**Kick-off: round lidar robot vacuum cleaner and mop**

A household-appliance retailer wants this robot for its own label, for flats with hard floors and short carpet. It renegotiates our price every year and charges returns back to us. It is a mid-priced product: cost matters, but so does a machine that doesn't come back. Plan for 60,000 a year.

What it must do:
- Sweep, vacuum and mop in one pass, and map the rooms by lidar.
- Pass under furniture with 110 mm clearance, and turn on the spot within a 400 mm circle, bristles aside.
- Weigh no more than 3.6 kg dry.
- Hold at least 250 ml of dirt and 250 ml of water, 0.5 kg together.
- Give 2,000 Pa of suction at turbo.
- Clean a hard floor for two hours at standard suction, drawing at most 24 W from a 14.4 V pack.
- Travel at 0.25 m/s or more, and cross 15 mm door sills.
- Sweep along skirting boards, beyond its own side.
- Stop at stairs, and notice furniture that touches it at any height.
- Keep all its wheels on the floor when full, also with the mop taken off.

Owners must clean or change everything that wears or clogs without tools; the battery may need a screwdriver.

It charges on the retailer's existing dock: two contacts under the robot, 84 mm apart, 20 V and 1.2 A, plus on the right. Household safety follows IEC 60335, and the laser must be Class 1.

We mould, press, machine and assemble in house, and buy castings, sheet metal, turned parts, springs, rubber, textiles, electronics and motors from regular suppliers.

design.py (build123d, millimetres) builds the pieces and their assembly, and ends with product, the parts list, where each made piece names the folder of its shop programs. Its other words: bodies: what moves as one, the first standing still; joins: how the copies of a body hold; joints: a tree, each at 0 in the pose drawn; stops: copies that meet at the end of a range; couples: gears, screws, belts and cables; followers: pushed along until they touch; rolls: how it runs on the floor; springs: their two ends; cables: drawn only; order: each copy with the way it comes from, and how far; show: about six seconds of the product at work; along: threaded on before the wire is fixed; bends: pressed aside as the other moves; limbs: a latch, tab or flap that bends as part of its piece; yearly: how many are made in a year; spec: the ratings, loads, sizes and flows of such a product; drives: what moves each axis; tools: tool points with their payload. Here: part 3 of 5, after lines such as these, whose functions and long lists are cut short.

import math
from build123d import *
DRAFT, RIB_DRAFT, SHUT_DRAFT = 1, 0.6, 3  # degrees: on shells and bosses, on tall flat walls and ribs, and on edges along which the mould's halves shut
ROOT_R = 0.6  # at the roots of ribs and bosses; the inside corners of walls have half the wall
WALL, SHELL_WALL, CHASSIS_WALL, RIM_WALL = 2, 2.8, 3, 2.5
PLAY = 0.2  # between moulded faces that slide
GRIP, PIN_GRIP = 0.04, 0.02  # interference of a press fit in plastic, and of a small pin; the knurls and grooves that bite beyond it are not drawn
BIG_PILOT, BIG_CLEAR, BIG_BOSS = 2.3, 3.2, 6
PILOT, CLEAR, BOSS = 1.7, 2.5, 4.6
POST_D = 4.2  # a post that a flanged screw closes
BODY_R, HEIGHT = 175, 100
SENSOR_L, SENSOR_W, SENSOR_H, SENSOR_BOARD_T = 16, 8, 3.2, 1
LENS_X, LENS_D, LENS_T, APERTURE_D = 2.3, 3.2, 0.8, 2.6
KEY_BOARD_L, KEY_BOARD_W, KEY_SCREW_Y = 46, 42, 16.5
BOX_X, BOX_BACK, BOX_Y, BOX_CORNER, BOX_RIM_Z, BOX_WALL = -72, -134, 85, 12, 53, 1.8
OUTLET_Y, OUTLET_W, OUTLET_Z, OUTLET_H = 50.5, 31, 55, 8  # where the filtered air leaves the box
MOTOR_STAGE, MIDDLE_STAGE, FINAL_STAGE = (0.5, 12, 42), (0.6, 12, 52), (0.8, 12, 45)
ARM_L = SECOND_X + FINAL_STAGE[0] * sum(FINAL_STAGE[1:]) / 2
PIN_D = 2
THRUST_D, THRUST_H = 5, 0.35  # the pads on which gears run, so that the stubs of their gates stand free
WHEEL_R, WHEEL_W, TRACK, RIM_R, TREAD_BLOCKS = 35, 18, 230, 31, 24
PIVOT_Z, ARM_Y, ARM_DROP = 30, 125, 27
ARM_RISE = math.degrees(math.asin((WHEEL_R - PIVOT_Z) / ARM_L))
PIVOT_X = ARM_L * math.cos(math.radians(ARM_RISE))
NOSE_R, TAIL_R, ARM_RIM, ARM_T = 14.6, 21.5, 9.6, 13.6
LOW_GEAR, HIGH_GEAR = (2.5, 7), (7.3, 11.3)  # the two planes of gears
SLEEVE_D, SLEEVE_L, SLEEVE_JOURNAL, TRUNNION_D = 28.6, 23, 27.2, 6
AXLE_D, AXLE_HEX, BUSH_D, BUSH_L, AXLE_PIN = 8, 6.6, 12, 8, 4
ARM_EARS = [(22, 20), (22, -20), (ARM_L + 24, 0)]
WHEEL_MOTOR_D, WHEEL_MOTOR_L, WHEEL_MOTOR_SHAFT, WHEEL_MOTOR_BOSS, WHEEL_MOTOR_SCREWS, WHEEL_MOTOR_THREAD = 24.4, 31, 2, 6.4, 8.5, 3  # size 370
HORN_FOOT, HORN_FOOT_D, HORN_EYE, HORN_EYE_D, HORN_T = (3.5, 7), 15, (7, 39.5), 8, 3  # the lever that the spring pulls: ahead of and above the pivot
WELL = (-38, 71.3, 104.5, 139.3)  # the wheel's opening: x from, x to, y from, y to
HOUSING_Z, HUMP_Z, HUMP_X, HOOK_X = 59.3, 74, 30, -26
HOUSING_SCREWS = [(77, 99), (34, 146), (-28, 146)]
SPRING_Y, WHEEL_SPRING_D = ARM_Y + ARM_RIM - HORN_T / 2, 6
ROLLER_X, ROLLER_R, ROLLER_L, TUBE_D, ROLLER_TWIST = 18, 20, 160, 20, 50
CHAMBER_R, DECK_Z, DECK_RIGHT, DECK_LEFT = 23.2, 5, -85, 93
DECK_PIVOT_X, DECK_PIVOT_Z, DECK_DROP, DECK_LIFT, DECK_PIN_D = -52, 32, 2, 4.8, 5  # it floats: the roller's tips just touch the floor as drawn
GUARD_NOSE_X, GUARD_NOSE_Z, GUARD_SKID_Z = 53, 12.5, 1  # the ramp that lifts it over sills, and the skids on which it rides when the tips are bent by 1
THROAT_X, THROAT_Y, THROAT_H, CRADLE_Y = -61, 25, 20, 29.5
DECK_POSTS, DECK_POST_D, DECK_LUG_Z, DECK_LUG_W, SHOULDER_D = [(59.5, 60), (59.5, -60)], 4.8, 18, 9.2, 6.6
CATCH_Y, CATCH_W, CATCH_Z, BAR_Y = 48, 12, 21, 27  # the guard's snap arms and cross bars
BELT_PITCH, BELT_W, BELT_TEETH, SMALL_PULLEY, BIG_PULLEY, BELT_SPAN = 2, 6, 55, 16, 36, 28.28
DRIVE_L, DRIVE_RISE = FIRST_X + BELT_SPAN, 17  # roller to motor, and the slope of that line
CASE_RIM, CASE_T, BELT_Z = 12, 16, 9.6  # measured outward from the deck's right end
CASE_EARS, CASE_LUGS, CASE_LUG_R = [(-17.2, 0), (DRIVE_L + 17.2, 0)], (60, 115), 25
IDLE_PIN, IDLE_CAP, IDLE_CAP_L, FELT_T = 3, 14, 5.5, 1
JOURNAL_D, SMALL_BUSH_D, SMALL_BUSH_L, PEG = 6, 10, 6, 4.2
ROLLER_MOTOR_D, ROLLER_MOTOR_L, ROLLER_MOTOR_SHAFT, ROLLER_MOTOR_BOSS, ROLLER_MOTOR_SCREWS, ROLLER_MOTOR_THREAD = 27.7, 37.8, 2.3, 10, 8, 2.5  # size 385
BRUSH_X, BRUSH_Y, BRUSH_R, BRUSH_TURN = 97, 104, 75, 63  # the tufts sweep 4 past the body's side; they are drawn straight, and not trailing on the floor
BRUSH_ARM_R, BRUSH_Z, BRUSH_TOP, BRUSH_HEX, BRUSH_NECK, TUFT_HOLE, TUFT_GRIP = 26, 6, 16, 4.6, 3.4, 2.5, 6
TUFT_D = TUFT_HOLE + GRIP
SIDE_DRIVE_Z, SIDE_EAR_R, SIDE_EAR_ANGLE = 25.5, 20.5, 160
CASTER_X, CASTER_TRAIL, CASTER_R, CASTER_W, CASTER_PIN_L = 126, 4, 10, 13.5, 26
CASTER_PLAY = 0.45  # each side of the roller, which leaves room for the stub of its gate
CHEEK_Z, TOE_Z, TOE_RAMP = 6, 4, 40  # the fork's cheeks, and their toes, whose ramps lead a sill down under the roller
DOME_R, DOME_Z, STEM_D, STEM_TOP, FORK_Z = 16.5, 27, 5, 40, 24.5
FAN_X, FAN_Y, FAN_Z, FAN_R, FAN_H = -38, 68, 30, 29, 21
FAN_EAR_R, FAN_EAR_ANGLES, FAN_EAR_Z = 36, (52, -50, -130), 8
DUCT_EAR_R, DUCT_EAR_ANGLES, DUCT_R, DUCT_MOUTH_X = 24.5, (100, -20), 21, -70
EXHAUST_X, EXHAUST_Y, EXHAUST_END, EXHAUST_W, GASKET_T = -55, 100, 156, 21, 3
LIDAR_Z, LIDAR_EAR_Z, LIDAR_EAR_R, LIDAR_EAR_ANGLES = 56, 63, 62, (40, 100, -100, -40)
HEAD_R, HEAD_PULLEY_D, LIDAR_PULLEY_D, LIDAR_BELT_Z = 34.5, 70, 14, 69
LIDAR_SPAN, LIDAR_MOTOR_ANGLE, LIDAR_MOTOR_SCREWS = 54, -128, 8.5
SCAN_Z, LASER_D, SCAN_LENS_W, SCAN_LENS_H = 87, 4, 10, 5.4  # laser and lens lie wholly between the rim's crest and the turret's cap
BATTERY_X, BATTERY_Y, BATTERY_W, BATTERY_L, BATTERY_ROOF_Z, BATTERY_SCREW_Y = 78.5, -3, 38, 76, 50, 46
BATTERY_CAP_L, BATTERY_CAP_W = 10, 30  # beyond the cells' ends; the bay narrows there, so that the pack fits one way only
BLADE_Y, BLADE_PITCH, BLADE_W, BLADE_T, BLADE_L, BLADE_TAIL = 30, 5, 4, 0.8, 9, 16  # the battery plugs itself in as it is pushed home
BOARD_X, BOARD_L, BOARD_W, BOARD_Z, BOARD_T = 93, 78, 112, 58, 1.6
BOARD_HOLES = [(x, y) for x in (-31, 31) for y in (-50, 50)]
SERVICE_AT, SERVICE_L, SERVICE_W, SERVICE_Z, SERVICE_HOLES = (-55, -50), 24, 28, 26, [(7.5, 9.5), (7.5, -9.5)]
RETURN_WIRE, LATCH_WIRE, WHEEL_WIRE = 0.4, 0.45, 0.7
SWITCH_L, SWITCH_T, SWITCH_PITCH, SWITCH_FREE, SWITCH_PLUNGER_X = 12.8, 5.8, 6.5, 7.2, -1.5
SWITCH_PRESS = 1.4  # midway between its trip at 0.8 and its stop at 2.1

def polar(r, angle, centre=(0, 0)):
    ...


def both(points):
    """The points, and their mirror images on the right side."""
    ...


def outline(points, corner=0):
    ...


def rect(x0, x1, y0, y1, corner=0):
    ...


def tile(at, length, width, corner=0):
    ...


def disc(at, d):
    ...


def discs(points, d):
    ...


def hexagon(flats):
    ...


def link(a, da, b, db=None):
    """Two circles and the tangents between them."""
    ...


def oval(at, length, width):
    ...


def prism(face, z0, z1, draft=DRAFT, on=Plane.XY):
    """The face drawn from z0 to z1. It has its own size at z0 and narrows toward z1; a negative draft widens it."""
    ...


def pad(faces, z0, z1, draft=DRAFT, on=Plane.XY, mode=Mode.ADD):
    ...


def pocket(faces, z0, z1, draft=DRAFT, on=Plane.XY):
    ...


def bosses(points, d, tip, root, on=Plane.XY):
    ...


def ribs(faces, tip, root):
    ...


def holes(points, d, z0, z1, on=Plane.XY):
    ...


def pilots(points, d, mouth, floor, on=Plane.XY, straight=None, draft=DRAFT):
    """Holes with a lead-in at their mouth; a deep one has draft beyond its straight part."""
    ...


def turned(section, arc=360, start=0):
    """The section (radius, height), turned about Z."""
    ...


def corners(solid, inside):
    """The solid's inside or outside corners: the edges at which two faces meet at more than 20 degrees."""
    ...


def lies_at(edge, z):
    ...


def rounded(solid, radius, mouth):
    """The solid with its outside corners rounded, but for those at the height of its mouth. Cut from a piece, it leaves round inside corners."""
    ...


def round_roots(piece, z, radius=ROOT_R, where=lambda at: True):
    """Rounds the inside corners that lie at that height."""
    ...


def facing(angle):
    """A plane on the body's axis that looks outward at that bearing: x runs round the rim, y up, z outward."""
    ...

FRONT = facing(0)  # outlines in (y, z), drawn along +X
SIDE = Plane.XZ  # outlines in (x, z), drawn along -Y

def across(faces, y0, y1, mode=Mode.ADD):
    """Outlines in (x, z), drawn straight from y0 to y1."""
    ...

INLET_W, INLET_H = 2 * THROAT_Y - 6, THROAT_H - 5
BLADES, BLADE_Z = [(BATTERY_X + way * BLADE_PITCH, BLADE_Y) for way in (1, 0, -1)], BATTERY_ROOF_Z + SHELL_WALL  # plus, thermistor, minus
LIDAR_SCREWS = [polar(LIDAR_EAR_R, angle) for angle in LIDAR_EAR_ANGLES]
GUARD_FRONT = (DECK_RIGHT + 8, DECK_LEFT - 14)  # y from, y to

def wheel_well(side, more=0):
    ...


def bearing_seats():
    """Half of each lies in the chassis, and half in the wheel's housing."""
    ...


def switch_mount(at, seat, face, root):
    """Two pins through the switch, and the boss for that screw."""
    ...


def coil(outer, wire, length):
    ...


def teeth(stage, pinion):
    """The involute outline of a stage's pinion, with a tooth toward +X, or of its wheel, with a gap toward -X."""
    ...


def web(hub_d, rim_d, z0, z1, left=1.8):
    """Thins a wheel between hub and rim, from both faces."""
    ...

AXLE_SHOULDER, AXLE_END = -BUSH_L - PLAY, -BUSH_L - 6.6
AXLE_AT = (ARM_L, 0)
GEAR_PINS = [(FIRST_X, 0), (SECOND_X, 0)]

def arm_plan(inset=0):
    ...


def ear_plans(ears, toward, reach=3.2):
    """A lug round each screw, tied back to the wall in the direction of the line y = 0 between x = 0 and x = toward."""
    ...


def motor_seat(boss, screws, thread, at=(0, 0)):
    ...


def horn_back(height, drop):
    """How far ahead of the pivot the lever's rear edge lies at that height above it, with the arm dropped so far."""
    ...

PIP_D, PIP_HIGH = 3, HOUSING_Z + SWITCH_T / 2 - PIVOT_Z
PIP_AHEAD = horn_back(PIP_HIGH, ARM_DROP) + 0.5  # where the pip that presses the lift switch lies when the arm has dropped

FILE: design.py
def make_left_arm():
    upright = Rot(Z=-ARM_RISE)
    foot, eye = [(-x, y) for x, y in (HORN_FOOT, HORN_EYE)]
    with BuildPart() as arm:
        pad([arm_plan(), *ear_plans(ARM_EARS, ARM_L)], ARM_RIM, 0)
        pad(upright * link(foot, HORN_FOOT_D, eye, HORN_EYE_D), ARM_RIM - HORN_T, ARM_RIM, 0)
        pad(Rot(Z=ARM_DROP) * upright * disc((-PIP_AHEAD, PIP_HIGH), PIP_D), ARM_RIM - HORN_T, ARM_RIM, 0)
        pocket(upright * disc(eye, 3), ARM_RIM - HORN_T, ARM_RIM, 0)
        add(rounded(prism(arm_plan(1.8), ARM_RIM, WALL), WALL / 2, ARM_RIM), mode=Mode.SUBTRACT)
        shoulder = WELL[2] + PLAY - ARM_Y
        pad(disc((0, 0), SLEEVE_D), shoulder, 0, -RIB_DRAFT)  # the motor's sleeve is the inboard trunnion
        pad(disc((0, 0), SLEEVE_JOURNAL), shoulder, -SLEEVE_L, RIB_DRAFT)
        add(rounded(prism(disc((0, 0), WHEEL_MOTOR_D + PLAY), 0, -SLEEVE_L, -RIB_DRAFT), WALL / 2, -SLEEVE_L), mode=Mode.SUBTRACT)
        motor_seat(WHEEL_MOTOR_BOSS, WHEEL_MOTOR_SCREWS, WHEEL_MOTOR_THREAD)
        bosses([AXLE_AT], BUSH_D + 4, -BUSH_L, 0)
        round_roots(arm, 0, WALL / 2, lambda at: at.X > NOSE_R + 1)
        pilots([AXLE_AT], BUSH_D - GRIP, -BUSH_L, 0)
        holes([AXLE_AT], AXLE_D + 0.4, 0, WALL)
        pad(disc(GEAR_PINS[0], THRUST_D), WALL, WALL + THRUST_H, 0)
        holes(GEAR_PINS, PIN_D - PIN_GRIP, WALL + THRUST_H, 0.7)
        pilots(ARM_EARS, PILOT, ARM_RIM, 1.5)
    return arm.part


def make_right_arm():
    with BuildPart() as arm:
        add(make_left_arm())
        mirror(about=Plane.XZ, mode=Mode.REPLACE)
    return arm.part

def make_arm_cover():
    under = ARM_T - WALL
    with BuildPart() as cover:
        pad(arm_plan(), ARM_RIM, ARM_T, 2)
        pad(ear_plans(ARM_EARS, ARM_L), ARM_RIM, ARM_RIM + 1.8, 0)
        pocket(arm_plan(1.8), ARM_RIM, under, 0)
        bosses([AXLE_AT], AXLE_PIN + 4, LOW_GEAR[1] + 0.15 + THRUST_H, under)
        pad(disc(AXLE_AT, AXLE_PIN + 2), LOW_GEAR[1] + 0.15, under, 0)
        pad(disc(GEAR_PINS[1], THRUST_D), under, under - THRUST_H, 0)
        shoulder = WELL[3] - PLAY - ARM_Y
        pad(disc((0, 0), TRUNNION_D + 4), ARM_T, shoulder, 0)
        pad(disc((0, 0), TRUNNION_D), shoulder, shoulder + 3, 0)  # the outboard trunnion
        holes([(0, 0)], 2.6, under, shoulder + 1.5)
        holes(GEAR_PINS, PIN_D + 0.04, under - THRUST_H, ARM_T - 0.7)
        pilots([AXLE_AT], AXLE_PIN - GRIP, LOW_GEAR[1] + 0.15, ARM_T - 1)
        holes(ARM_EARS, CLEAR, ARM_RIM, ARM_T)
    return cover.part


WHEEL_MID = TRACK / 2 - ARM_Y  # the wheel's middle plane, in the arm's coordinates


def rim_seat():
    return prism(disc((0, 0), 2 * RIM_R), WHEEL_W / 2, -WHEEL_W / 2)


def make_wheel():
    face, end, mouth = -WHEEL_W / 2, AXLE_END - WHEEL_MID, AXLE_SHOULDER - WHEEL_MID
    with BuildPart() as wheel:
        add(rim_seat())
        pocket(disc((0, 0), 2 * (RIM_R - WALL)), WHEEL_W / 2, face + WALL)
        bosses([(0, 0)], 11, mouth, face + 1)
        ribs([Rot(Z=60 * k + 30) * rect(4.8, RIM_R - 1.5, -0.6, 0.6) for k in range(6)], mouth - 0.5, face + 1)
        fillet([edge for edge in corners(wheel.part, True) if not lies_at(edge, mouth - 0.5)], WALL / 2)
        pocket(hexagon(AXLE_HEX - GRIP), mouth, end, RIB_DRAFT)
        holes([(0, 0)], 6.4, face, end - 1.8)
        holes([(0, 0)], BIG_CLEAR, face, end)
    return wheel.part


def make_tyre():
    step, edges = 360 / TREAD_BLOCKS, []
    for k in range(TREAD_BLOCKS):
        block = [polar(WHEEL_R, (k + part) * step) for part in (-0.3, 0, 0.3)]
        groove = [block[2], polar(WHEEL_R - 2, (k + 0.34) * step), polar(WHEEL_R - 2, (k + 0.66) * step), polar(WHEEL_R, (k + 0.7) * step)]
        edges += [Edge.make_three_point_arc(*block), *[Edge.make_line(a, b) for a, b in zip(groove, groove[1:])]]
    row = Face(Wire(edges))
    with BuildPart() as tyre:
        pad(row, 0, WHEEL_W / 2)
        pad(Rot(Z=step / 2) * row, 0, -WHEEL_W / 2)  # the two rows of blocks are staggered
        add(rim_seat(), mode=Mode.SUBTRACT)
    return tyre.part


HORN_Z = PIVOT_Z + HORN_EYE[1]
LIFT_SWITCH_AT = (PIVOT_X + PIP_AHEAD - PIP_D / 2 + SWITCH_PRESS - SWITCH_FREE, SPRING_Y - SWITCH_PLUNGER_X)
SPRING_FRONT_X, SPRING_BACK_X = PIVOT_X + horn_back(HORN_EYE[1] - WHEEL_SPRING_D / 2, 0), HOOK_X + 3.5


def hump(inset):
    """The arch over the wheel."""
    x, top = HUMP_X + WALL - inset, HUMP_Z - inset
    arch = outline([(-x - 1, PIVOT_Z), (x + 1, PIVOT_Z), (x + 1, top - 16), (x - 15, top), (15 - x, top), (-x - 1, top - 16)])
    return prism(rect(-x - 2, x + 2, WELL[2] - WALL + inset, ARM_Y + WALL - inset), PIVOT_Z, top, RIB_DRAFT) & prism(arch, -90, -150, 0, SIDE)


def under_hook():
    """The way through the roof and up the post's back, to the barb that keeps the spring on."""
    return prism(rect(HOOK_X - 4, HOOK_X, SPRING_Y - 2.7, SPRING_Y + 2.7), HOUSING_Z - WALL, HORN_Z + 1, SHUT_DRAFT)


def make_left_housing():
    x0, x1, y0, y1 = WELL
    under = HOUSING_Z - WALL
    gusset = [(SPRING_BACK_X + 10, under + 1), (SPRING_BACK_X, HORN_Z - WHEEL_SPRING_D / 2 - PLAY)]
    hook = outline([*gusset, (SPRING_BACK_X - 0.07, HORN_Z + 3.5), (HOOK_X - 3, HORN_Z + 3.5), (HOOK_X - 3, under + 1)])
    with BuildPart() as housing:
        pad(wheel_well(1, WALL), PIVOT_Z, HOUSING_Z, RIB_DRAFT)
        add(hump(0))
        round_roots(housing, HOUSING_Z, WALL / 2)
        pad([link((x, y), 7, (min(x, x1), min(max(y, y0 + 1), y1)), 9) for x, y in HOUSING_SCREWS], PIVOT_Z, PIVOT_Z + WALL, 0)
        add([rounded(prism(wheel_well(1), PIVOT_Z, under, RIB_DRAFT) + hump(WALL), WALL / 2, PIVOT_Z), *bearing_seats()], mode=Mode.SUBTRACT)
        slot = rect(PIVOT_X + horn_back(HOUSING_Z - PIVOT_Z, ARM_DROP), PIVOT_X + HORN_EYE[0] + HORN_EYE_D / 2, SPRING_Y - HORN_T / 2 - 0.5, SPRING_Y + HORN_T / 2 + 0.5)
        pocket(slot, under, HOUSING_Z, 0)  # its ends stop the arm
        add(prism(hook, -y0, -y1, 0, SIDE) & prism(tile((HOOK_X, SPRING_Y), 30, 3), under, HUMP_Z, RIB_DRAFT))
        add(under_hook(), mode=Mode.SUBTRACT)
        switch_mount(LIFT_SWITCH_AT, HOUSING_Z, HOUSING_Z + SWITCH_T, under + 1)
        holes(HOUSING_SCREWS, CLEAR, PIVOT_Z, PIVOT_Z + WALL)
    return housing.part


def make_right_housing():
    with BuildPart() as housing:
        add(make_left_housing())
        mirror(about=Plane.XZ, mode=Mode.REPLACE)
    return housing.part


def make_wheel_spring():
    # Its hooks, round the housing's post and through the arm's eye, are not drawn
    return coil(WHEEL_SPRING_D, WHEEL_WIRE, SPRING_FRONT_X - SPRING_BACK_X)


# Caster

def axle_keyhole():
    """The pin clicks in from below, past the barb of a finger between two slits; a pull of 10 N frees the roller for cleaning."""
    x, r, root = -CASTER_TRAIL, (IDLE_PIN - GRIP) / 2, CASTER_R + 9
    mouth = outline([(x - r - 0.3, 5), (x + r + 0.4, 5), (x + r - 0.4, CASTER_R - 1.9), (x + r - 0.4, CASTER_R), (x - r, CASTER_R)])
    slit = outline([(x + r - 1.1, CASTER_R), (x + r - 0.1, CASTER_R), (x + r - 0.1, root), (x + r - 1.1, root)])
    return [(disc((x, CASTER_R), 2 * r) + mouth + slit).faces()[0], rect(x + r + 1.6, x + r + 2.8, TOE_Z - 1, root)]


def make_caster_fork():
    """Its origin is on the floor, under the swivel."""
    under, cheek, radius = FORK_Z - WALL, CASTER_W / 2 + CASTER_PLAY, DOME_R - 1
    heel, toe = axle_keyhole()[1].center().X, math.sqrt(CASTER_R ** 2 - (CASTER_R - TOE_Z) ** 2) - CASTER_TRAIL
    with BuildPart() as fork:
        pad(disc((0, 0), 2 * radius - 1) & rect(-20, 20, -cheek - 2.8, cheek + 2.8), under, TOE_Z)
        room = prism((disc((0, 0), 2 * radius - 5) + rect(-20, 0, -20, 20)) & rect(-20, 20, -cheek, cheek), under, TOE_Z, -RIB_DRAFT)
        add(rounded(room, WALL / 2, TOE_Z), mode=Mode.SUBTRACT)
        across(outline([(-20, TOE_Z), (heel, TOE_Z), (heel, CHEEK_Z), (-9, CHEEK_Z), (-20, 19)]), -20, 20, Mode.SUBTRACT)
        across(outline([(20, TOE_Z), (toe, TOE_Z), (20, TOE_Z + (20 - toe) * math.tan(math.radians(TOE_RAMP)))]), -20, 20, Mode.SUBTRACT)  # it rides up over sills
        pad(disc((0, 0), 2 * radius), under, FORK_Z, 0)
        pad(disc((0, 0), STEM_D + 4.4), FORK_Z, DOME_Z - 0.05, 0)
        round_roots(fork, FORK_Z, WALL / 2)
        pilots([(0, 0)], STEM_D - GRIP, under, DOME_Z)
        across(axle_keyhole(), -20, 20, Mode.SUBTRACT)
    return fork.part


def make_caster_roller():
    half = CASTER_W / 2
    with BuildPart() as roller:
        with BuildSketch(Plane.XZ):
            with BuildLine():
                ThreePointArc((CASTER_R - 1.5, -half), (CASTER_R, 0), (CASTER_R - 1.5, half))
                Polyline((CASTER_R - 1.5, half), (0, half), (0, -half), (CASTER_R - 1.5, -half))
            make_face()
        revolve(axis=Axis.Z)
        web(6.4, 14, -half, half, 2)
        holes([(0, 0)], IDLE_PIN + 0.15, -half, half)
    return roller.part


STEM_L, CLIP_GROOVE, CLIP_T = STEM_TOP + 3 - FORK_Z + WALL, 4, 0.7
STEM_HEAD_D, STEM_HEAD_T, GROOVE_Z = 8, 1.6, STEM_TOP + 0.1 - FORK_Z + WALL


def make_caster_stem():
    """Its origin is under its head."""
    r, head, groove = STEM_D / 2, STEM_HEAD_D / 2, GROOVE_Z
    with BuildPart() as stem:
        add(turned([(0, -STEM_HEAD_T), (head - 0.3, -STEM_HEAD_T), (head, 0.3 - STEM_HEAD_T), (head, 0), (r, 0), (r, groove), (CLIP_GROOVE / 2, groove), (CLIP_GROOVE / 2, groove + CLIP_T + 0.05),
                    (r, groove + CLIP_T + 0.05), (r, STEM_L - 0.4), (r - 0.4, STEM_L), (0, STEM_L)]))
    return stem.part


# Side brushes

def hub_blank():
    """Its origin is on its axis, level with its arms."""
    top = BRUSH_TOP - BRUSH_Z
    with BuildPart() as hub:
        add(turned([(0, -2.3), (8, -2.3), (10, 0), (9.8, 2.6), (8.2, 2.6), (8, -0.4), (4.4, -0.4), (4.2, top), (0, top)]))
        for k in range(3):
            pad(disc((0, 0), TUFT_D + 2), 8.6, BRUSH_ARM_R, 0, facing(120 * k))
        pocket(hexagon(BRUSH_HEX + 0.1), top, 2, RIB_DRAFT)
        holes([(0, 0)], BRUSH_NECK + 0.1, 0.4, 2)  # the shaft's barbs click through this
        holes([(0, 0)], 5.4, -2.3, 0.4)
    return hub.part


def make_brush_hub():
    r, floor = TUFT_HOLE / 2, BRUSH_ARM_R - TUFT_GRIP
    with BuildPart() as hub:
        add(hub_blank())
        add([facing(120 * k).location * turned([(0, floor - 0.6 * r), (r, floor), (r, BRUSH_ARM_R), (0, BRUSH_ARM_R)]) for k in range(3)], mode=Mode.SUBTRACT)
    return hub.part


def make_bristle_tuft():
    """It fans out along +X, and is drawn as the floor bends it up."""
    with BuildPart() as tuft:
        pad(disc((0, 0), TUFT_D), BRUSH_ARM_R - TUFT_GRIP, BRUSH_ARM_R, 0, FRONT)
        for x, z, wide, high in ((BRUSH_ARM_R, 0, TUFT_D, TUFT_D), (46, 2 - BRUSH_Z, 3.8, 2), (BRUSH_R, 0.9 - BRUSH_Z, 7, 1.8)):
            with BuildSketch(Plane.YZ.offset(x)):
                with Locations((0, z)):
                    Ellipse(wide / 2, high / 2)
        loft(ruled=True)
    return tuft.part


# Brush deck

def chamber(inset, y0, y1):
    """The roller's tunnel, open below."""
    r = CHAMBER_R - inset
    feet = [(ROLLER_X - r, ROLLER_R), (ROLLER_X - r - 0.25, DECK_Z), (ROLLER_X + r + 0.25, DECK_Z), (ROLLER_X + r, ROLLER_R)]
    arch = Edge.make_three_point_arc(feet[-1], (ROLLER_X, ROLLER_R + r), feet[0])
    return prism(Face(Wire([*[Edge.make_line(a, b) for a, b in zip(feet, feet[1:])], arch])), -y0, -y1, 0, SIDE)


RAMP_TOP = (DECK_PIVOT_X + 6, DECK_PIVOT_Z - THROAT_H / 2 + WALL)
RAMP_FOOT = (ROLLER_X - CHAMBER_R - 0.5, DECK_Z + WALL)
CASE_SCREWS = [polar(CASE_LUG_R, angle, (ROLLER_X, ROLLER_R)) for angle in CASE_LUGS]
CATCHES = both([(ROLLER_X + way * (CHAMBER_R + 1.2), CATCH_Y) for way in (1, -1)])
ROLLER_END, IDLE_Y = ROLLER_L / 2 - PLAY, ROLLER_L / 2 + FELT_T


def throat_plan(inset, back, front):
    left = [(back, THROAT_Y - inset), (RAMP_TOP[0], THROAT_Y - inset), (RAMP_FOOT[0] - 1.5, THROAT_Y + 7 - inset), (front, THROAT_Y + 7 - inset)]
    return outline(left + [(x, -y) for x, y in left[::-1]])


THROAT_ROOF = DECK_PIVOT_Z + THROAT_H / 2


def throat_side():
    """All that lies within the throat's side view. Its end leans."""
    end = THROAT_X + 0.2
    lean = (THROAT_ROOF - RAMP_TOP[1]) * math.tan(math.radians(SHUT_DRAFT))
    return prism(outline([(end, RAMP_TOP[1]), RAMP_TOP, RAMP_FOOT, (ROLLER_X, RAMP_FOOT[1]), (ROLLER_X, THROAT_ROOF), (end + lean, THROAT_ROOF)]), -50, 50, 0, SIDE)


def throat_room():
    return rounded(prism(throat_plan(WALL - 0.2, THROAT_X - 2, ROLLER_X - 6), DECK_Z, THROAT_ROOF - WALL, RIB_DRAFT), WALL / 2, DECK_Z)


def under_trunnions():
    return prism(tile((DECK_PIVOT_X, 0), DECK_PIN_D + 2.2, 2 * CRADLE_Y + 5), DECK_PIVOT_Z - 0.05, DECK_Z, -SHUT_DRAFT)


def under_lugs():
    return [prism(rect(ROLLER_X + CHAMBER_R - 1, x + 8, y - DECK_LUG_W / 2, y + DECK_LUG_W / 2), DECK_LUG_Z, DECK_Z, -SHUT_DRAFT) for x, y in DECK_POSTS]


def make_brush_deck():
    arch = chamber(0, DECK_RIGHT, DECK_LEFT + 1) & prism(rect(-50, 80, DECK_RIGHT - 5, DECK_LEFT), DECK_Z, 50, RIB_DRAFT)
    with BuildPart() as deck:
        add([arch, prism(throat_plan(-0.2, THROAT_X, GUARD_NOSE_X), DECK_Z, 50, RIB_DRAFT)])
        fillet(corners(deck.part, True), WALL / 2)
        add(throat_side(), mode=Mode.INTERSECT)
        add(arch)
        across(disc((DECK_PIVOT_X, DECK_PIVOT_Z), DECK_PIN_D), -CRADLE_Y - 1.5, CRADLE_Y + 1.5)  # trunnions
        across(disc((DECK_PIVOT_X, DECK_PIVOT_Z), DECK_PIN_D + 2), -CRADLE_Y + 1 + PLAY, CRADLE_Y - 1 - PLAY)
        for x, z in CASE_SCREWS:
            across(outline([(x - 2.6, z - 8), (x + 2.6, z - 8), (x + 2.4, z + 1.4), (x + 1.2, z + 2.5), (x - 1.2, z + 2.5), (x - 2.4, z + 1.4)]), DECK_RIGHT, DECK_RIGHT + 7)
        pad([rect(min(x, ROLLER_X), max(x, ROLLER_X), y - CATCH_W / 2, y + CATCH_W / 2) for x, y in CATCHES], DECK_Z, CATCH_Z, RIB_DRAFT)  # the guard clips on these
        pad([rect(ROLLER_X, x + 5.5, y - DECK_LUG_W / 2, y + DECK_LUG_W / 2, 2) for x, y in DECK_POSTS], DECK_LUG_Z, DECK_LUG_Z + WALL, 0)
        add([room & prism(rect(ROLLER_X, ROLLER_X + CHAMBER_R + 0.4, DECK_RIGHT, DECK_LEFT), DECK_Z, DECK_LUG_Z, -RIB_DRAFT) for room in under_lugs()])  # under lugs and trunnions the walls lean out
        add(under_trunnions() & prism(tile((DECK_PIVOT_X, 0), 20, 2 * THROAT_Y + 0.4), RAMP_TOP[1], DECK_PIVOT_Z, -RIB_DRAFT) & throat_side())
        tunnel = chamber(WALL, DECK_RIGHT, DECK_LEFT) & prism(rect(-50, 80, DECK_RIGHT + WALL - 0.3, DECK_LEFT - WALL), DECK_Z, 50, RIB_DRAFT)
        add([rounded(tunnel, WALL / 2, DECK_Z), throat_room()], mode=Mode.SUBTRACT)
        seat = [prism(rect(ROLLER_X + way * (IDLE_CAP / 2 + 0.25), ROLLER_X + way * (IDLE_CAP / 2 + 1.5), IDLE_Y + 3.7, DECK_LEFT - 1), 12, 45, -RIB_DRAFT) for way in (1, -1)]
        seat += [prism(rect(ROLLER_X - 0.7, ROLLER_X + 0.7, IDLE_Y + 3.7, DECK_LEFT - 1), ROLLER_R + IDLE_CAP / 2 + 0.05, 45, -RIB_DRAFT)]
        add([rib & chamber(1, 0, DECK_LEFT) for rib in seat])  # the idle cap lies between these ribs
        fillet([edge for edge in corners(deck.part, True) if (edge @ 0.5).Y > DECK_LEFT - WALL - 0.5 and edge.length > 10], ROOT_R)
        pocket([link((x + 0.5, y), DECK_POST_D + 0.6, (x - 1.5, y)) for x, y in DECK_POSTS], DECK_LUG_Z, DECK_LUG_Z + WALL, 0)
        pilots([(ROLLER_X, ROLLER_R)], SMALL_BUSH_D + 3.8, -DECK_RIGHT, -DECK_RIGHT - 3, SIDE)
        pilots(CASE_SCREWS, PILOT, -DECK_RIGHT, -DECK_RIGHT - 5.5, SIDE)
    return deck.part


def make_throat_ramp():
    """The floor of the throat, which is welded under it."""
    top = [(THROAT_X + 0.2, RAMP_TOP[1]), RAMP_TOP, RAMP_FOOT]
    side = outline(top + [(RAMP_FOOT[0], DECK_Z + 0.1), (RAMP_FOOT[0] - 0.6, DECK_Z + 0.1), (RAMP_TOP[0] - 0.4, RAMP_TOP[1] - WALL), (THROAT_X + 0.2, RAMP_TOP[1] - WALL)])
    with BuildPart() as ramp:
        across(side, -50, 50)
        pad(throat_plan(0, THROAT_X, ROLLER_X), 0, 40, 0, mode=Mode.INTERSECT)
    return ramp.part


BELLOWS = [(THROAT_X + 4.5, 0), (THROAT_X - 0.3, 0), (THROAT_X - 3.5, 1.5), (BOX_X + 4.2, -1), (BOX_X + 2.5, -1)]  # x, and how far it bulges; its lip sinks 1.1 into the dust box's gasket


def bellows_body(wall, past=0):
    stations = [(BELLOWS[0][0] + past, 0), *BELLOWS[1:-1], (BELLOWS[-1][0] - past, BELLOWS[-1][1])]
    rings = [FRONT.offset(x) * tile((0, DECK_PIVOT_Z), 2 * (THROAT_Y + bulge + wall), THROAT_H + 2 * (bulge + wall), 0.3 + wall) for x, bulge in stations]
    return Solid.make_loft([ring.outer_wire() for ring in rings], True)


def make_bellows():
    with BuildPart() as bellows:
        add(bellows_body(1.2))
        add(bellows_body(-0.05, 1), mode=Mode.SUBTRACT)
    return bellows.part


GUARD_REACH = CHAMBER_R + 1.8


def guard_nose_room():
    """The ramp's reach: from the guard's front edge to its tip, narrowing upward."""
    return prism(rect(ROLLER_X + GUARD_REACH - 1.2, GUARD_NOSE_X + 0.6, *GUARD_FRONT), DECK_Z - WALL, GUARD_NOSE_Z + 1.5, SHUT_DRAFT)


CATCH_PLACES = [Pos(x, y) * Rot(Z=0 if x > ROLLER_X else 180) for x, y in CATCHES]
BARB_UNDERSIDE = [(-0.85, CATCH_Z + 0.55), (0.1, CATCH_Z - 0.1), (0.3, DECK_Z - WALL)]


def catch_taper():
    return prism(tile((0, 0), 12, CATCH_W - 1), DECK_Z - WALL, CATCH_Z + 4, SHUT_DRAFT)


def under_barb():
    """The window under a barb, and the room over it."""
    return prism(outline([*BARB_UNDERSIDE, (-1.9, DECK_Z - WALL)]), -CATCH_W, CATCH_W, 0, SIDE) & catch_taper()


def make_roller_guard():
    under, back, front = DECK_Z - WALL, ROLLER_X - GUARD_REACH, ROLLER_X + GUARD_REACH - 1
    plan = outline([(back, DECK_RIGHT), (front - 8, DECK_RIGHT), (front, GUARD_FRONT[0]), (front, GUARD_FRONT[1]), (front - 14, DECK_LEFT), (back, DECK_LEFT)])
    plan = plan.fillet_2d(2, [corner for corner in plan.vertices() if corner.X < front - 1])
    ramp = [(front, under), (GUARD_NOSE_X + 1.1, GUARD_NOSE_Z + 0.95)]
    nose = outline([(front - 0.5, under), (GUARD_NOSE_X + 1, under), (GUARD_NOSE_X + 1, GUARD_NOSE_Z + 1.4), (GUARD_NOSE_X - 1.4, GUARD_NOSE_Z + 1.4), (front - 0.5, DECK_Z)])
    skid = outline([(back + 1, under), (back + 6, GUARD_SKID_Z), (ROLLER_X - 8, GUARD_SKID_Z), (ROLLER_X, under)])
    barb = outline([(1.8, under), (1.55, CATCH_Z + 3.4), (0.6, CATCH_Z + 3.4), (-0.85, CATCH_Z + 1), *BARB_UNDERSIDE])
    with BuildPart() as guard:
        pad(plan, under, DECK_Z, 0)
        edges = (-ROLLER_L / 2, -BAR_Y, BAR_Y, ROLLER_L / 2)
        pocket([rect(ROLLER_X - 15.5, ROLLER_X + 15.5, y0 + 1, y1 - 1, 1) for y0, y1 in zip(edges, edges[1:])], under, DECK_Z, 0)
        add(prism(nose, -DECK_LEFT, -DECK_RIGHT, 0, SIDE) & guard_nose_room())
        for side in (1, -1):
            across(skid, side * (ROLLER_L / 2 + 1.5), side * (ROLLER_L / 2 + 3.5))
        for way in CATCH_PLACES:
            add(way * prism(rect(-1.5, 2.5, -CATCH_W / 2 - 1.5, CATCH_W / 2 + 1.5, 0.5), under, DECK_Z, 0))
            add(way * (prism(barb, -CATCH_W, CATCH_W, 0, SIDE) & catch_taper()))
            add(way * under_barb(), mode=Mode.SUBTRACT)
        across(outline([ramp[0], ramp[1], (ramp[1][0], under)]), DECK_RIGHT, DECK_LEFT, Mode.SUBTRACT)  # a sill meets this 41 degree ramp, and lifts the deck
        ribs(tile((ROLLER_X, IDLE_Y + 3), 10, 1.6), ROLLER_R - IDLE_CAP / 2 - 0.05, under + 1)  # it carries the idle cap
        ribs(tile((ROLLER_X, IDLE_Y + IDLE_CAP_L + 1), 10, 1.6), ROLLER_R + 4, under + 1)  # and this holds the roller on its peg
    return guard.part


LIP_X, LIP_L = ROLLER_X - 19, 150
LIP_SECTION = [(-2, 0), (2, 0), (2, -0.9), (3.2, -2.7), (2.3, -3), (0.8, -1), (-2, -1)]


def make_guard_lip():
    """A squeegee behind the roller; its origin is on its glued face."""
    with BuildPart() as lip:
        across(outline(LIP_SECTION), -LIP_L / 2, LIP_L / 2)
    return lip.part


TUBE_HALF, TUBE_WALL, SLEEVE_R = ROLLER_END - 1.8, 1.8, TUBE_D / 2 + 1.2


def make_roller_tube():
    with BuildPart() as tube:
        Cylinder(TUBE_D / 2, 2 * TUBE_HALF)
        Cylinder(TUBE_D / 2 - TUBE_WALL, 2 * TUBE_HALF, mode=Mode.SUBTRACT)
    return tube.part


def chevron(section):
    """The section, wound from the roller's middle to both ends."""
    start = Rot(Z=-ROLLER_TWIST / 2) * section
    half = Solid.extrude_linear_with_rotation(start, (0, 0, 0), (0, 0, TUBE_HALF), ROLLER_TWIST)
    return [half, half.mirror(Plane.XY)]


def bar_gaps():
    return [turned([(ROLLER_R - 5.5, y - 2), (ROLLER_R + 2, y - 2), (ROLLER_R + 2, y + 2), (ROLLER_R - 5.5, y + 2)], 360, 45) for y in (BAR_Y, -BAR_Y)]


FOOT_R, FOOT_HALF, NECK_HALF, CHANNEL_HALF = SLEEVE_R + 1.6, 1.5, 1.15, 2.4  # the bristle strips' dovetail, and the lips that hold it


def make_roller_sleeve():
    blade = outline([(SLEEVE_R - 0.5, -0.9), polar(ROLLER_R, -1.4), polar(ROLLER_R, 1.4), (SLEEVE_R - 0.5, 0.9)])
    lips = [outline([(SLEEVE_R - 0.6, way * (FOOT_HALF + 0.17)), (FOOT_R, way * (NECK_HALF + 0.04)), (FOOT_R, way * CHANNEL_HALF), (SLEEVE_R - 1, way * (CHANNEL_HALF + 1.5))]) for way in (1, -1)]
    with BuildPart() as sleeve:
        Cylinder(SLEEVE_R, 2 * TUBE_HALF, rotation=(0, 0, 45))
        add([Rot(Z=turn) * half for turn in (0, 180) for half in chevron(blade)])
        add([Rot(Z=turn) * half for turn in (90, -90) for lip in lips for half in chevron(lip)])
        add(bar_gaps(), mode=Mode.SUBTRACT)
        Cylinder(TUBE_D / 2, 2 * TUBE_HALF, mode=Mode.SUBTRACT)
    return sleeve.part


def make_bristle_strip():
    """Its foot lies in the sleeve's channel, between the flanges of the two plugs."""
    half = math.degrees(math.asin(FOOT_HALF / SLEEVE_R))
    root = [polar(SLEEVE_R + 0.03, angle) for angle in (half, 0, -half)]
    tips = [root[-1], (FOOT_R, -NECK_HALF), polar(ROLLER_R, -5), polar(ROLLER_R, 5), (FOOT_R, NECK_HALF), root[0]]
    with BuildPart() as strip:
        add(chevron(Face(Wire([Edge.make_three_point_arc(*root), *[Edge.make_line(a, b) for a, b in zip(tips, tips[1:])]]))))
        add(bar_gaps(), mode=Mode.SUBTRACT)
    return strip.part


def roller_plug():
    """What both ends of the roller share; the outer face lies on z = 0."""
    bore = TUBE_D - 2 * TUBE_WALL
    pad(disc((0, 0), 2 * FOOT_R + 1), 0, TUBE_HALF - ROLLER_END, 0)
    pad(disc((0, 0), bore + 2 * GRIP), TUBE_HALF - ROLLER_END, -4.8, 0)
    pad(disc((0, 0), bore), -4.8, -8, 8)
    add(turned([(4.3, -1.8), (bore / 2 - 1.9, -1.8), (bore / 2 - 1.6, -8), (4.1, -8)]), mode=Mode.SUBTRACT)


def make_drive_plug():
    with BuildPart() as plug:
        roller_plug()
        pocket(tile((0, 0), PEG + PLAY, PEG + PLAY), 0, -6.5, RIB_DRAFT)
    return plug.part


def make_idle_plug():
    with BuildPart() as plug:
        roller_plug()
        pilots([(0, 0)], IDLE_PIN - GRIP, 0, -6.5)
    return plug.part


def make_idle_cap():
    with BuildPart() as cap:
        pad(tile((0, 0), IDLE_CAP, IDLE_CAP, 4), 0, IDLE_CAP_L, RIB_DRAFT)
        pilots([(0, 0)], 6 - GRIP, 0, 4)
        holes([(0, 0)], IDLE_PIN + 0.6, 4, IDLE_CAP_L)
    return cap.part


def make_felt_seal():
    with BuildPart() as felt:
        pad(disc((0, 0), IDLE_CAP), 0, FELT_T, 0)
        holes([(0, 0)], JOURNAL_D + PLAY, 0, FELT_T)
    return felt.part


# The roller's gearcase. Its origin is on the roller's axis, on the deck's end: X runs to the motor, and Z outward.

CASE_LUG_AT = [polar(CASE_LUG_R, angle - 180 + DRIVE_RISE) for angle in CASE_LUGS]
BUSH_Z = WALL - SMALL_BUSH_L


def case_plan(inset=0):
    return link((0, 0), 2 * (NOSE_R - inset), (DRIVE_L, 0))


def make_gearcase():
    with BuildPart() as case:
        pad([case_plan(), *ear_plans(CASE_EARS, DRIVE_L)], CASE_RIM, 0, -RIB_DRAFT)
        pad([link(at, 7, (at[0] / 2, at[1] / 2), 10) for at in CASE_LUG_AT], 0, WALL, 0)
        add(rounded(prism(case_plan(1.8), CASE_RIM, WALL), WALL / 2, CASE_RIM), mode=Mode.SUBTRACT)
        pad(disc((0, 0), SMALL_BUSH_D + 3.6), 0, BUSH_Z)  # the spigot that centres it on the deck
        pilots([(0, 0)], SMALL_BUSH_D - GRIP, WALL, BUSH_Z)
        motor_seat(ROLLER_MOTOR_BOSS, ROLLER_MOTOR_SCREWS, ROLLER_MOTOR_THREAD, (DRIVE_L, 0))
        pad(disc((BELT_SPAN, 0), THRUST_D), WALL, WALL + THRUST_H, 0)
        holes([(BELT_SPAN, 0)], PIN_D - PIN_GRIP, WALL + THRUST_H, 0.7)
        holes(CASE_LUG_AT, CLEAR, 0, WALL)
        pilots(CASE_EARS, PILOT, CASE_RIM, 1.5, straight=5.5)
    return case.part


def make_gearcase_lid():
    under = CASE_T - WALL
    with BuildPart() as lid:
        pad(case_plan(), CASE_RIM, CASE_T, 2)
        pad(ear_plans(CASE_EARS, DRIVE_L), CASE_RIM, CASE_RIM + 1.8, 0)
        pocket(case_plan(1.8), CASE_RIM, under, 0)
        pad(discs([(0, 0), (BELT_SPAN, 0)], 5), under, under - 0.8, 0)
        holes([(BELT_SPAN, 0)], PIN_D + 0.04, under - 0.8, CASE_T - 0.8)
        holes([(0, 0)], PIN_D - PIN_GRIP, under - 0.8, CASE_T - 0.8)
        holes(CASE_EARS, CLEAR, CASE_RIM, CASE_T)
    return lid.part


# GT2 belt, 2 mm pitch: it runs from the small pulley, at the origin, to the large one along +X
BELT_BACK, BELT_LAND, BELT_TOOTH = 0.38, 0.25, [(0.2, 0.7), (0.48, 0.47), (0.68, 0)]
SMALL_R, BIG_R = [count * BELT_PITCH / math.tau for count in (SMALL_PULLEY, BIG_PULLEY)]
BELT_SLANT = math.asin((SMALL_R - BIG_R) / BELT_SPAN)
BELT_RUN = BELT_SPAN * math.cos(BELT_SLANT)
PULLEY_TOP = CASE_T - WALL - 0.95


def on_belt(s, out):
    """The point s along the loop, clockwise from the top of the small pulley, and so far outside the pitch line."""
    top = math.pi / 2 - BELT_SLANT
    for r, centre, start, wrap in ((SMALL_R, 0, top, 0), (BIG_R, BELT_SPAN, top, 2 * top), (SMALL_R, 0, -top, math.tau)):
        along = min(s, r * wrap)
        angle, s = start - along / r, s - along
        if s <= BELT_RUN:
            return centre + (r + out) * math.cos(angle) + s * math.sin(angle), (r + out) * math.sin(angle) - s * math.cos(angle)
        s -= BELT_RUN


def make_roller_belt():
    tooth = [(-u, depth) for u, depth in BELT_TOOTH[::-1]] + BELT_TOOTH
    inside = [on_belt((k + 0.5) * BELT_PITCH + u, -BELT_LAND - depth) for k in range(BELT_TEETH) for u, depth in tooth]
    with BuildPart() as belt:
        pad(link((0, 0), 2 * (SMALL_R + BELT_BACK), (BELT_SPAN, 0), 2 * (BIG_R + BELT_BACK)), -BELT_W / 2, BELT_W / 2, 0)
        pocket(outline(inside), -BELT_W / 2, BELT_W / 2, 0)
    return belt.part


def pulley(count, first):
    """A GT2 pulley's outline, with a groove at the angle first."""
    r, step, edges = count * BELT_PITCH / math.tau - BELT_LAND - 0.03, 360 / count, []
    mouth = math.degrees(0.74 / (r + BELT_LAND))
    for k in range(count):
        middle = first + k * step
        edges += [Edge.make_three_point_arc(polar(r, middle - mouth), polar(r - 0.76, middle), polar(r, middle + mouth)),
                  Edge.make_line(polar(r, middle + mouth), polar(r, middle + step - mouth))]
    return Face(Wire(edges))


def make_pulley_gear():
    top = BELT_Z - BELT_W / 2 - 0.3
    with BuildPart() as gear:
        pad(teeth(MOTOR_STAGE, False), LOW_GEAR[0], top, 0)
        web(10, 16.5, LOW_GEAR[0], top)
        pad(pulley(SMALL_PULLEY, math.degrees(math.pi / 2 - BELT_SLANT + BELT_PITCH / 2 / SMALL_R)), top, PULLEY_TOP, 0)
        pilots([(0, 0)], PIN_D + 0.08, LOW_GEAR[0], CASE_T)
    return gear.part


PULLEY_TURN = math.degrees(math.pi / 2 - BELT_SLANT + (BELT_RUN - BELT_PITCH / 2) / BIG_R)


def make_roller_pulley():
    flange = BELT_Z - BELT_W / 2 - 0.3
    with BuildPart() as wheel:
        pad(pulley(BIG_PULLEY, PULLEY_TURN), flange, PULLEY_TOP, 0)
        pad(disc((0, 0), 2 * BIG_R + 1.2), flange, flange - 1.5, 0)
        add(rounded(turned([(2.8, PULLEY_TOP), (BIG_R - 2.6, PULLEY_TOP), (BIG_R - 2.8, flange + 0.3), (3, flange + 0.3)]), WALL / 2, PULLEY_TOP), mode=Mode.SUBTRACT)
        pad(disc((0, 0), JOURNAL_D + 1.6), flange - 1.5, WALL + 0.15, 2)
        round_roots(wheel, flange - 1.5, WALL / 2)
        pad(disc((0, 0), JOURNAL_D - 0.08), WALL + 0.15, BUSH_Z - FELT_T, 0)
        pad(tile((0, 0), PEG, PEG, 0.6), BUSH_Z - FELT_T, BUSH_Z - FELT_T - 4.4)  # the square peg that turns the roller
        pilots([(0, 0)], PIN_D + 0.08, PULLEY_TOP, BUSH_Z, straight=6.2)
    return wheel.part


# Air path

FAN_SEAL_GAP = 2
DUCT_Z, DUCT_WALL = FAN_Z + FAN_H + FAN_SEAL_GAP, 1.8
DUCT_TOP = OUTLET_Z + OUTLET_H
DUCT_SCREWS = [polar(DUCT_EAR_R, angle, (FAN_X, FAN_Y)) for angle in DUCT_EAR_ANGLES]
INLET_D = 28


def duct_plan(inset=0, past=0):
    r, half, centre = DUCT_R - inset, OUTLET_W / 2 + DUCT_WALL - inset, (FAN_X, FAN_Y)
    arc = [polar(r, angle, centre) for angle in (-62, 40, 135)]
    mouth = [arc[-1], (DUCT_MOUTH_X + 4, OUTLET_Y + half), (DUCT_MOUTH_X - past, OUTLET_Y + half), (DUCT_MOUTH_X - past, OUTLET_Y - half), (DUCT_MOUTH_X + 14, OUTLET_Y - half), arc[0]]
    return Face(Wire([Edge.make_three_point_arc(*arc), *[Edge.make_line(a, b) for a, b in zip(mouth, mouth[1:])]]))


def make_suction_duct():
    with BuildPart() as duct:
        pad(duct_plan(), DUCT_Z, DUCT_TOP)
        pad([link(at, 6, polar(DUCT_R - 4, angle, (FAN_X, FAN_Y)), 9) for at, angle in zip(DUCT_SCREWS, DUCT_EAR_ANGLES)], DUCT_Z, OUTLET_Z, 0)
        room = duct_plan(DUCT_WALL + 0.2, 2)
        add(rounded(prism(room.fillet_2d(2, room.vertices()), DUCT_TOP, OUTLET_Z), DUCT_WALL / 2, DUCT_TOP), mode=Mode.SUBTRACT)
        pocket([disc((FAN_X, FAN_Y), INLET_D), *discs(DUCT_SCREWS, CLEAR)], DUCT_Z, OUTLET_Z, 0)
    return duct.part


def make_duct_lid():
    with BuildPart() as lid:
        pad(duct_plan(0.2, -0.2), DUCT_TOP, DUCT_TOP + DUCT_WALL, 0)
        pad(duct_plan(DUCT_WALL + 0.3, -3), DUCT_TOP, DUCT_TOP - 0.8, 0)  # the tongue that locates it for welding
        pocket(duct_plan(DUCT_WALL + 1.5, 2), DUCT_TOP, DUCT_TOP - 0.8, 0)
    return lid.part

def make_exhaust_duct():
    """It runs along +Z from its flange."""
    length = EXHAUST_END - EXHAUST_Y - GASKET_T
    with BuildPart() as duct:
        pad(tile((0, 0), EXHAUST_W + 3, EXHAUST_W + 3, 2), 0, WALL, 0)
        pad(tile((0, 0), EXHAUST_W, EXHAUST_W, 2), length, WALL, -RIB_DRAFT)
        pocket(tile((0, 0), EXHAUST_W - 3.2, EXHAUST_W - 3.2, 1), length, 0, -RIB_DRAFT)
    return duct.part


def gasket(wide, high, rim, thick=GASKET_T):
    with BuildPart() as foam:
        pad(tile((0, 0), wide + 2 * rim, high + 2 * rim, 2), 0, thick, 0)
        pocket(tile((0, 0), wide, high, 1), 0, thick, 0)
    return foam.part


def make_inlet_gasket():
    return gasket(INLET_W, INLET_H, 6, 4)


def make_mouth_gasket():
    return gasket(OUTLET_W, OUTLET_H, 3.5)


def make_exhaust_gasket():
    return gasket(EXHAUST_W - 3, EXHAUST_W - 3, 3)


def make_fan_seal():
    with BuildPart() as foam:
        pad(disc((0, 0), INLET_D + 10), 0, GASKET_T, 0)
        holes([(0, 0)], INLET_D, 0, GASKET_T)
    return foam.part


# Sensors and boards

LENSES = [(way * LENS_X, 0) for way in (1, -1)]


def make_sensor_housing():
    """Opaque: emitter and receiver each have a chamber and a lens of their own, and look along -Z."""
    with BuildPart() as housing:
        pad(tile((0, 0), SENSOR_L, SENSOR_W, 0.6), SENSOR_H, 0)
        pocket([rect(way * 0.6, way * (SENSOR_L / 2 - 1.2), 1.2 - SENSOR_W / 2, SENSOR_W / 2 - 1.2) for way in (1, -1)], SENSOR_H, LENS_T + 0.8, 0)
        holes(LENSES, LENS_D + 0.1, 0, LENS_T)
        holes(LENSES, APERTURE_D, LENS_T, SENSOR_H)
    return housing.part


def make_sensor_lens():
    """It passes infrared. Emitter and receiver stand 0.3 outside their lenses' axes, so that their beams cross ahead."""
    r, dome = LENS_D / 2, APERTURE_D / 2 - 0.1
    with BuildPart() as lens:
        with BuildSketch(Plane.XZ):
            with BuildLine():
                Polyline((0, LENS_T + 0.7), (0, 0), (r, 0), (r, LENS_T), (dome, LENS_T))
                TangentArc((0, LENS_T + 0.7), (dome, LENS_T), tangent=(1, 0))
            make_face()
        revolve(axis=Axis.Z)
    return lens.part


def bare_board(length, width, thick, screws=(), corner=1):
    with BuildPart() as board:
        pad(tile((0, 0), length, width, corner), 0, thick, 0)
        if screws:
            holes(screws, CLEAR, 0, thick)
    return board.part


KEY_BOARD_HOLES = both([(0, KEY_SCREW_Y)])


def make_sensor_board():
    return bare_board(SENSOR_L, SENSOR_W, SENSOR_BOARD_T, corner=0.6)


def make_main_board():
    return bare_board(BOARD_L, BOARD_W, BOARD_T, BOARD_HOLES, 2)


def make_key_board():
    return bare_board(KEY_BOARD_L, KEY_BOARD_W, BOARD_T, KEY_BOARD_HOLES)


def make_service_board():
    return bare_board(SERVICE_L, SERVICE_W, BOARD_T, SERVICE_HOLES)


def make_lidar_pulley():
    r = LIDAR_PULLEY_D / 2
    with BuildPart() as wheel:
        add(turned([(0, -1.9), (r + 0.6, -1.9), (r + 0.6, -1.25), (r - 0.77, -0.45), (r - 0.77, 0.45), (r - 0.15, 1), (r - 0.15, 1.9), (0, 1.9)]))
        holes([(0, 0)], 2 - GRIP, -1.9, 1.9)
    return wheel.part



def motor_can(d, length, screws, thread, shaft, boss):
    """A brushed motor: its front lies on z = 0, its can at -z, its screws along y."""
    pad(disc((0, 0), d), 0, 3 - length, 0)
    pad(disc((0, 0), d - 1), 3 - length, -length, 0)  # end cap
    pad(disc((0, 0), boss[0]), 0, boss[1], 0)
    holes([(0, 0)], shaft + 0.04, -3, boss[1])
    holes(both([(0, screws)]), thread, 0, -3.5)


def motor_back(d, length):
    """The rear bearing, and the two-pole terminal beside it."""
    pad([disc((0, 0), 7), tile((d / 3, 0), 3, 6)], -length, -length - 2.5, 0)


def motor_shaft(d, length):
    with BuildPart() as shaft:
        pad(disc((0, 0), d), -2.9, length, 0)
        chamfer(shaft.edges().sort_by(Axis.Z)[-1], 0.2)
    return shaft.part


def make_wheel_motor():
    tail = -WHEEL_MOTOR_L
    with BuildPart() as motor:
        motor_can(WHEEL_MOTOR_D, WHEEL_MOTOR_L, WHEEL_MOTOR_SCREWS, WHEEL_MOTOR_THREAD, WHEEL_MOTOR_SHAFT, (WHEEL_MOTOR_BOSS, 1.7))
        fillet(motor.edges().filter_by(GeomType.CIRCLE).filter_by(lambda edge: lies_at(edge, 0)).sort_by(SortBy.RADIUS)[-1], 1)  # the drawn can's shoulder
        pad(disc((0, 0), 8), tail, tail - 1, 0)
        pad(disc((0, 0), WHEEL_MOTOR_D - 1.4), tail - 1, tail - 2.2, 0)  # encoder board
        pad([disc((0, 0), 12), tile((8.6, 0), 3, 4), tile((-8.6, 0), 3.6, 9)], tail - 2.2, tail - 5.5, 0)  # eight-pole disc, Hall sensor and socket
    return motor.part


def make_wheel_motor_shaft():
    return motor_shaft(WHEEL_MOTOR_SHAFT, 9)


def make_roller_motor():
    with BuildPart() as motor:
        motor_can(ROLLER_MOTOR_D, ROLLER_MOTOR_L, ROLLER_MOTOR_SCREWS, ROLLER_MOTOR_THREAD, ROLLER_MOTOR_SHAFT, (ROLLER_MOTOR_BOSS, 2))
        motor_back(ROLLER_MOTOR_D, ROLLER_MOTOR_L)
    return motor.part


def make_roller_motor_shaft():
    return motor_shaft(ROLLER_MOTOR_SHAFT, 12)


def make_lidar_motor():
    with BuildPart() as motor:
        motor_can(WHEEL_MOTOR_D, 12.3, LIDAR_MOTOR_SCREWS, 2, 2, (6, 1.2))
        motor_back(WHEEL_MOTOR_D, 12.3)
    return motor.part


def make_lidar_motor_shaft():
    return motor_shaft(2, 8)


def make_side_drive():
    """An upright gearmotor; its origin is under its gearbox, and its ears lie along X."""
    ears = [(way * SIDE_EAR_R, 0) for way in (1, -1)]
    with BuildPart() as drive:
        pad(disc((0, 0), 30), 0, 13, 0)
        pad(link(ears[0], 7, ears[1]), 0, WALL, 0)
        pad(disc((0, 0), WHEEL_MOTOR_D), 13, 32, 0)
        pad([disc((0, 0), 7), tile((0, 8), 6, 3)], 32, 34.5, 0)  # rear bearing and two-pole terminal
        holes([(0, 0)], 6.1, 0, 6)
        holes(ears, CLEAR, 0, WALL)
    return drive.part


def make_side_drive_shaft():
    """A hexagon with a split, barbed tip."""
    shoulder, r = BRUSH_TOP - SIDE_DRIVE_Z, BRUSH_NECK / 2
    barb = shoulder - 9.65
    with BuildPart() as shaft:
        pad(disc((0, 0), 6), 5.9, shoulder, 0)
        pad(hexagon(BRUSH_HEX), shoulder, shoulder - 7.9, RIB_DRAFT)
        tip = turned([(0, shoulder - 7), (r, shoulder - 7), (r, barb), (r + 0.4, barb - 0.3), (r + 0.4, barb - 0.6), (r - 0.2, barb - 2), (0, barb - 2)])
        add(tip & prism(tile((0, 0), 9, 2.4), 0, -SIDE_DRIVE_Z, 0))
        pocket(tile((0, 0), 1.1, 9), shoulder - 3.5, barb - 2, 0)
    return shaft.part


def make_fan():
    """A brushless blower; its origin is under its scroll. It draws from above and blows along +Y."""
    spout, end = EXHAUST_X - FAN_X, EXHAUST_Y - FAN_Y
    ears, seats = [polar(FAN_EAR_R, angle) for angle in FAN_EAR_ANGLES], [polar(DUCT_EAR_R, angle) for angle in DUCT_EAR_ANGLES]
    with BuildPart() as fan:
        pad([disc((0, 0), 2 * FAN_R), rect(spout - EXHAUST_W / 2, spout + EXHAUST_W / 2, 0, end)], 0, FAN_H, 0)
        across(tile((spout, FAN_H / 2), EXHAUST_W + 3, EXHAUST_W + 3, 2), end - WALL, end)
        pad([link(at, 10, (at[0] * 0.7, at[1] * 0.7), 14) for at in ears], FAN_EAR_Z, FAN_EAR_Z + 1.5, 0)
        pad(disc((0, 0), 32), 0, -11, 0)  # motor and driver
        pad(tile((0, -17), 10, 6), -4, -9, 0)  # socket
        pocket([disc((-1.5, 0), 2 * FAN_R - 6.4), rect(spout - 9, spout + 9, 0, end)], 1.6, FAN_H - 1.6, 0)
        pad(discs(seats, BOSS), FAN_H - 1, FAN_H + FAN_SEAL_GAP, 0)
        pad(discs(seats, BOSS), FAN_H - 1, FAN_H - 4.5, 0)
        holes([(0, 0)], INLET_D, FAN_H - 2, FAN_H)
        holes([(0, 0)], 3.05, -7, 2)
        holes(ears, 6, FAN_EAR_Z, FAN_EAR_Z + 1.5)
        holes(seats, PILOT, FAN_H + FAN_SEAL_GAP, FAN_H - 3.5)
    return fan.part


def make_impeller():
    sweep_back = [(9, 0), (15, 22), (21.5, 50)]
    lead, trail = [[polar(r, angle + more / r) for r, angle in sweep_back] for more in (0, 80)]
    blade = Face(Wire([Edge.make_three_point_arc(*lead), Edge.make_line(lead[2], trail[2]), Edge.make_three_point_arc(*trail[::-1]), Edge.make_line(trail[0], lead[0])]))
    with BuildPart() as impeller:
        pad(disc((0, 0), 3), -6.9, 3, 0)
        add(turned([(0, 2.2), (21.8, 2.2), (21.8, 3.4), (7, 3.4), (2, 9), (0, 9)]))
        pad([Rot(Z=40 * k) * blade for k in range(9)], 3, 15, 0)
        add(turned([(INLET_D / 2, 15), (21.8, 15), (21.8, 16), (INLET_D / 2 + 1, 16), (INLET_D / 2 + 1, 19), (INLET_D / 2, 19)]))
    return impeller.part


def make_grommet():
    with BuildPart() as grommet:
        bore = POST_D / 2
        add(turned([(bore, 0), (4.5, 0), (4.5, 1.5), (3, 1.5), (3, 3), (4.5, 3), (4.5, 4.5), (bore, 4.5)]))
    return grommet.part


LIDAR_MOTOR_AT = polar(LIDAR_SPAN, LIDAR_MOTOR_ANGLE)
LIDAR_MOTOR_HOLES = [polar(way * LIDAR_MOTOR_SCREWS, LIDAR_MOTOR_ANGLE + 90, LIDAR_MOTOR_AT) for way in (1, -1)]


def make_lidar_base():
    top = LIDAR_EAR_Z + WALL
    with BuildPart() as base:
        pad(disc((0, 0), 72), LIDAR_Z, top, 0)  # it holds the bearing, the power coil and the optical link
        pad([link((0, 0), 50, LIDAR_MOTOR_AT, 30), *[link((0, 0), 20, at, 7) for at in LIDAR_SCREWS]], LIDAR_EAR_Z, top, 0)
        pad(tile((22, 0), 8, 14), LIDAR_Z, LIDAR_Z - 4, 0)  # socket
        holes([(0, 0)], 30.1, top - 6, top)
        holes([LIDAR_MOTOR_AT], 6.1, LIDAR_EAR_Z, top)
        holes(LIDAR_MOTOR_HOLES, 2.2, LIDAR_EAR_Z, top)
        holes(LIDAR_SCREWS, CLEAR, LIDAR_EAR_Z, top)
    return base.part


def make_lidar_head():
    r, z, low, top = HEAD_PULLEY_D / 2, LIDAR_BELT_Z, LIDAR_EAR_Z + WALL + 0.5, HEIGHT - 4.5
    with BuildPart() as head:
        add(turned([(0, low - 6.4), (15, low - 6.4), (15, low), (r + 1, low), (r + 1, z - 1.4), (r - 0.77, z - 0.45), (r - 0.77, z + 0.45), (r - 0.15, z + 1),
                    (r - 0.15, z + 2), (HEAD_R, z + 3), (HEAD_R, top - 2), (HEAD_R - 2, top), (0, top)]))
        holes([(-14, SCAN_Z)], LASER_D, HEAD_R - 10, HEAD_R, FRONT)  # laser
        pocket(oval((12, SCAN_Z), SCAN_LENS_W, SCAN_LENS_H), HEAD_R - 10, HEAD_R, 0, FRONT)  # lens of the line sensor
    return head.part


def make_lidar_belt():
    with BuildPart() as belt:
        path = link((0, 0), HEAD_PULLEY_D, (LIDAR_SPAN, 0), LIDAR_PULLEY_D).outer_wire()
        with BuildSketch(Plane(path @ 0, z_dir=path % 0)):
            Circle(0.75)
        sweep(path=path)
    return belt.part


def make_battery():
    """Four 18650 cells in a sleeve. The cap beyond their ends holds the protection board and three sprung sockets."""
    cap = BATTERY_L / 2 - BATTERY_CAP_L
    with BuildPart() as pack:
        across(tile((0, BATTERY_W / 2), BATTERY_W, BATTERY_W, 9.4), -BATTERY_L / 2, cap)
        across(tile((0, BATTERY_W / 2), BATTERY_CAP_W, BATTERY_W - 1, 7), cap, BATTERY_L / 2)
        fillet([edge for edge in corners(pack.part, False) if abs((edge @ 0.5).Y) > cap + 1], 1.5)
        pocket([tile((x - BATTERY_X, y - BATTERY_Y), BLADE_T - PIN_GRIP, BLADE_W + 1) for x, y in BLADES], BATTERY_W, BATTERY_W - 7, 0)
    return pack.part


def make_battery_blade():
    """Its origin is on the connector's seat; its solder tail points along +Y."""
    half = BLADE_W / 2
    section = [(-half, 1 - BLADE_L), (1 - half, -BLADE_L), (half - 1, -BLADE_L), (half, 1 - BLADE_L), (half, 0.6), (BLADE_TAIL, 0.6), (BLADE_TAIL, 1.8), (-half, 1.8)]
    with BuildPart() as blade:
        pad(outline(section), -BLADE_T / 2, BLADE_T / 2, 0, FRONT)
    return blade.part
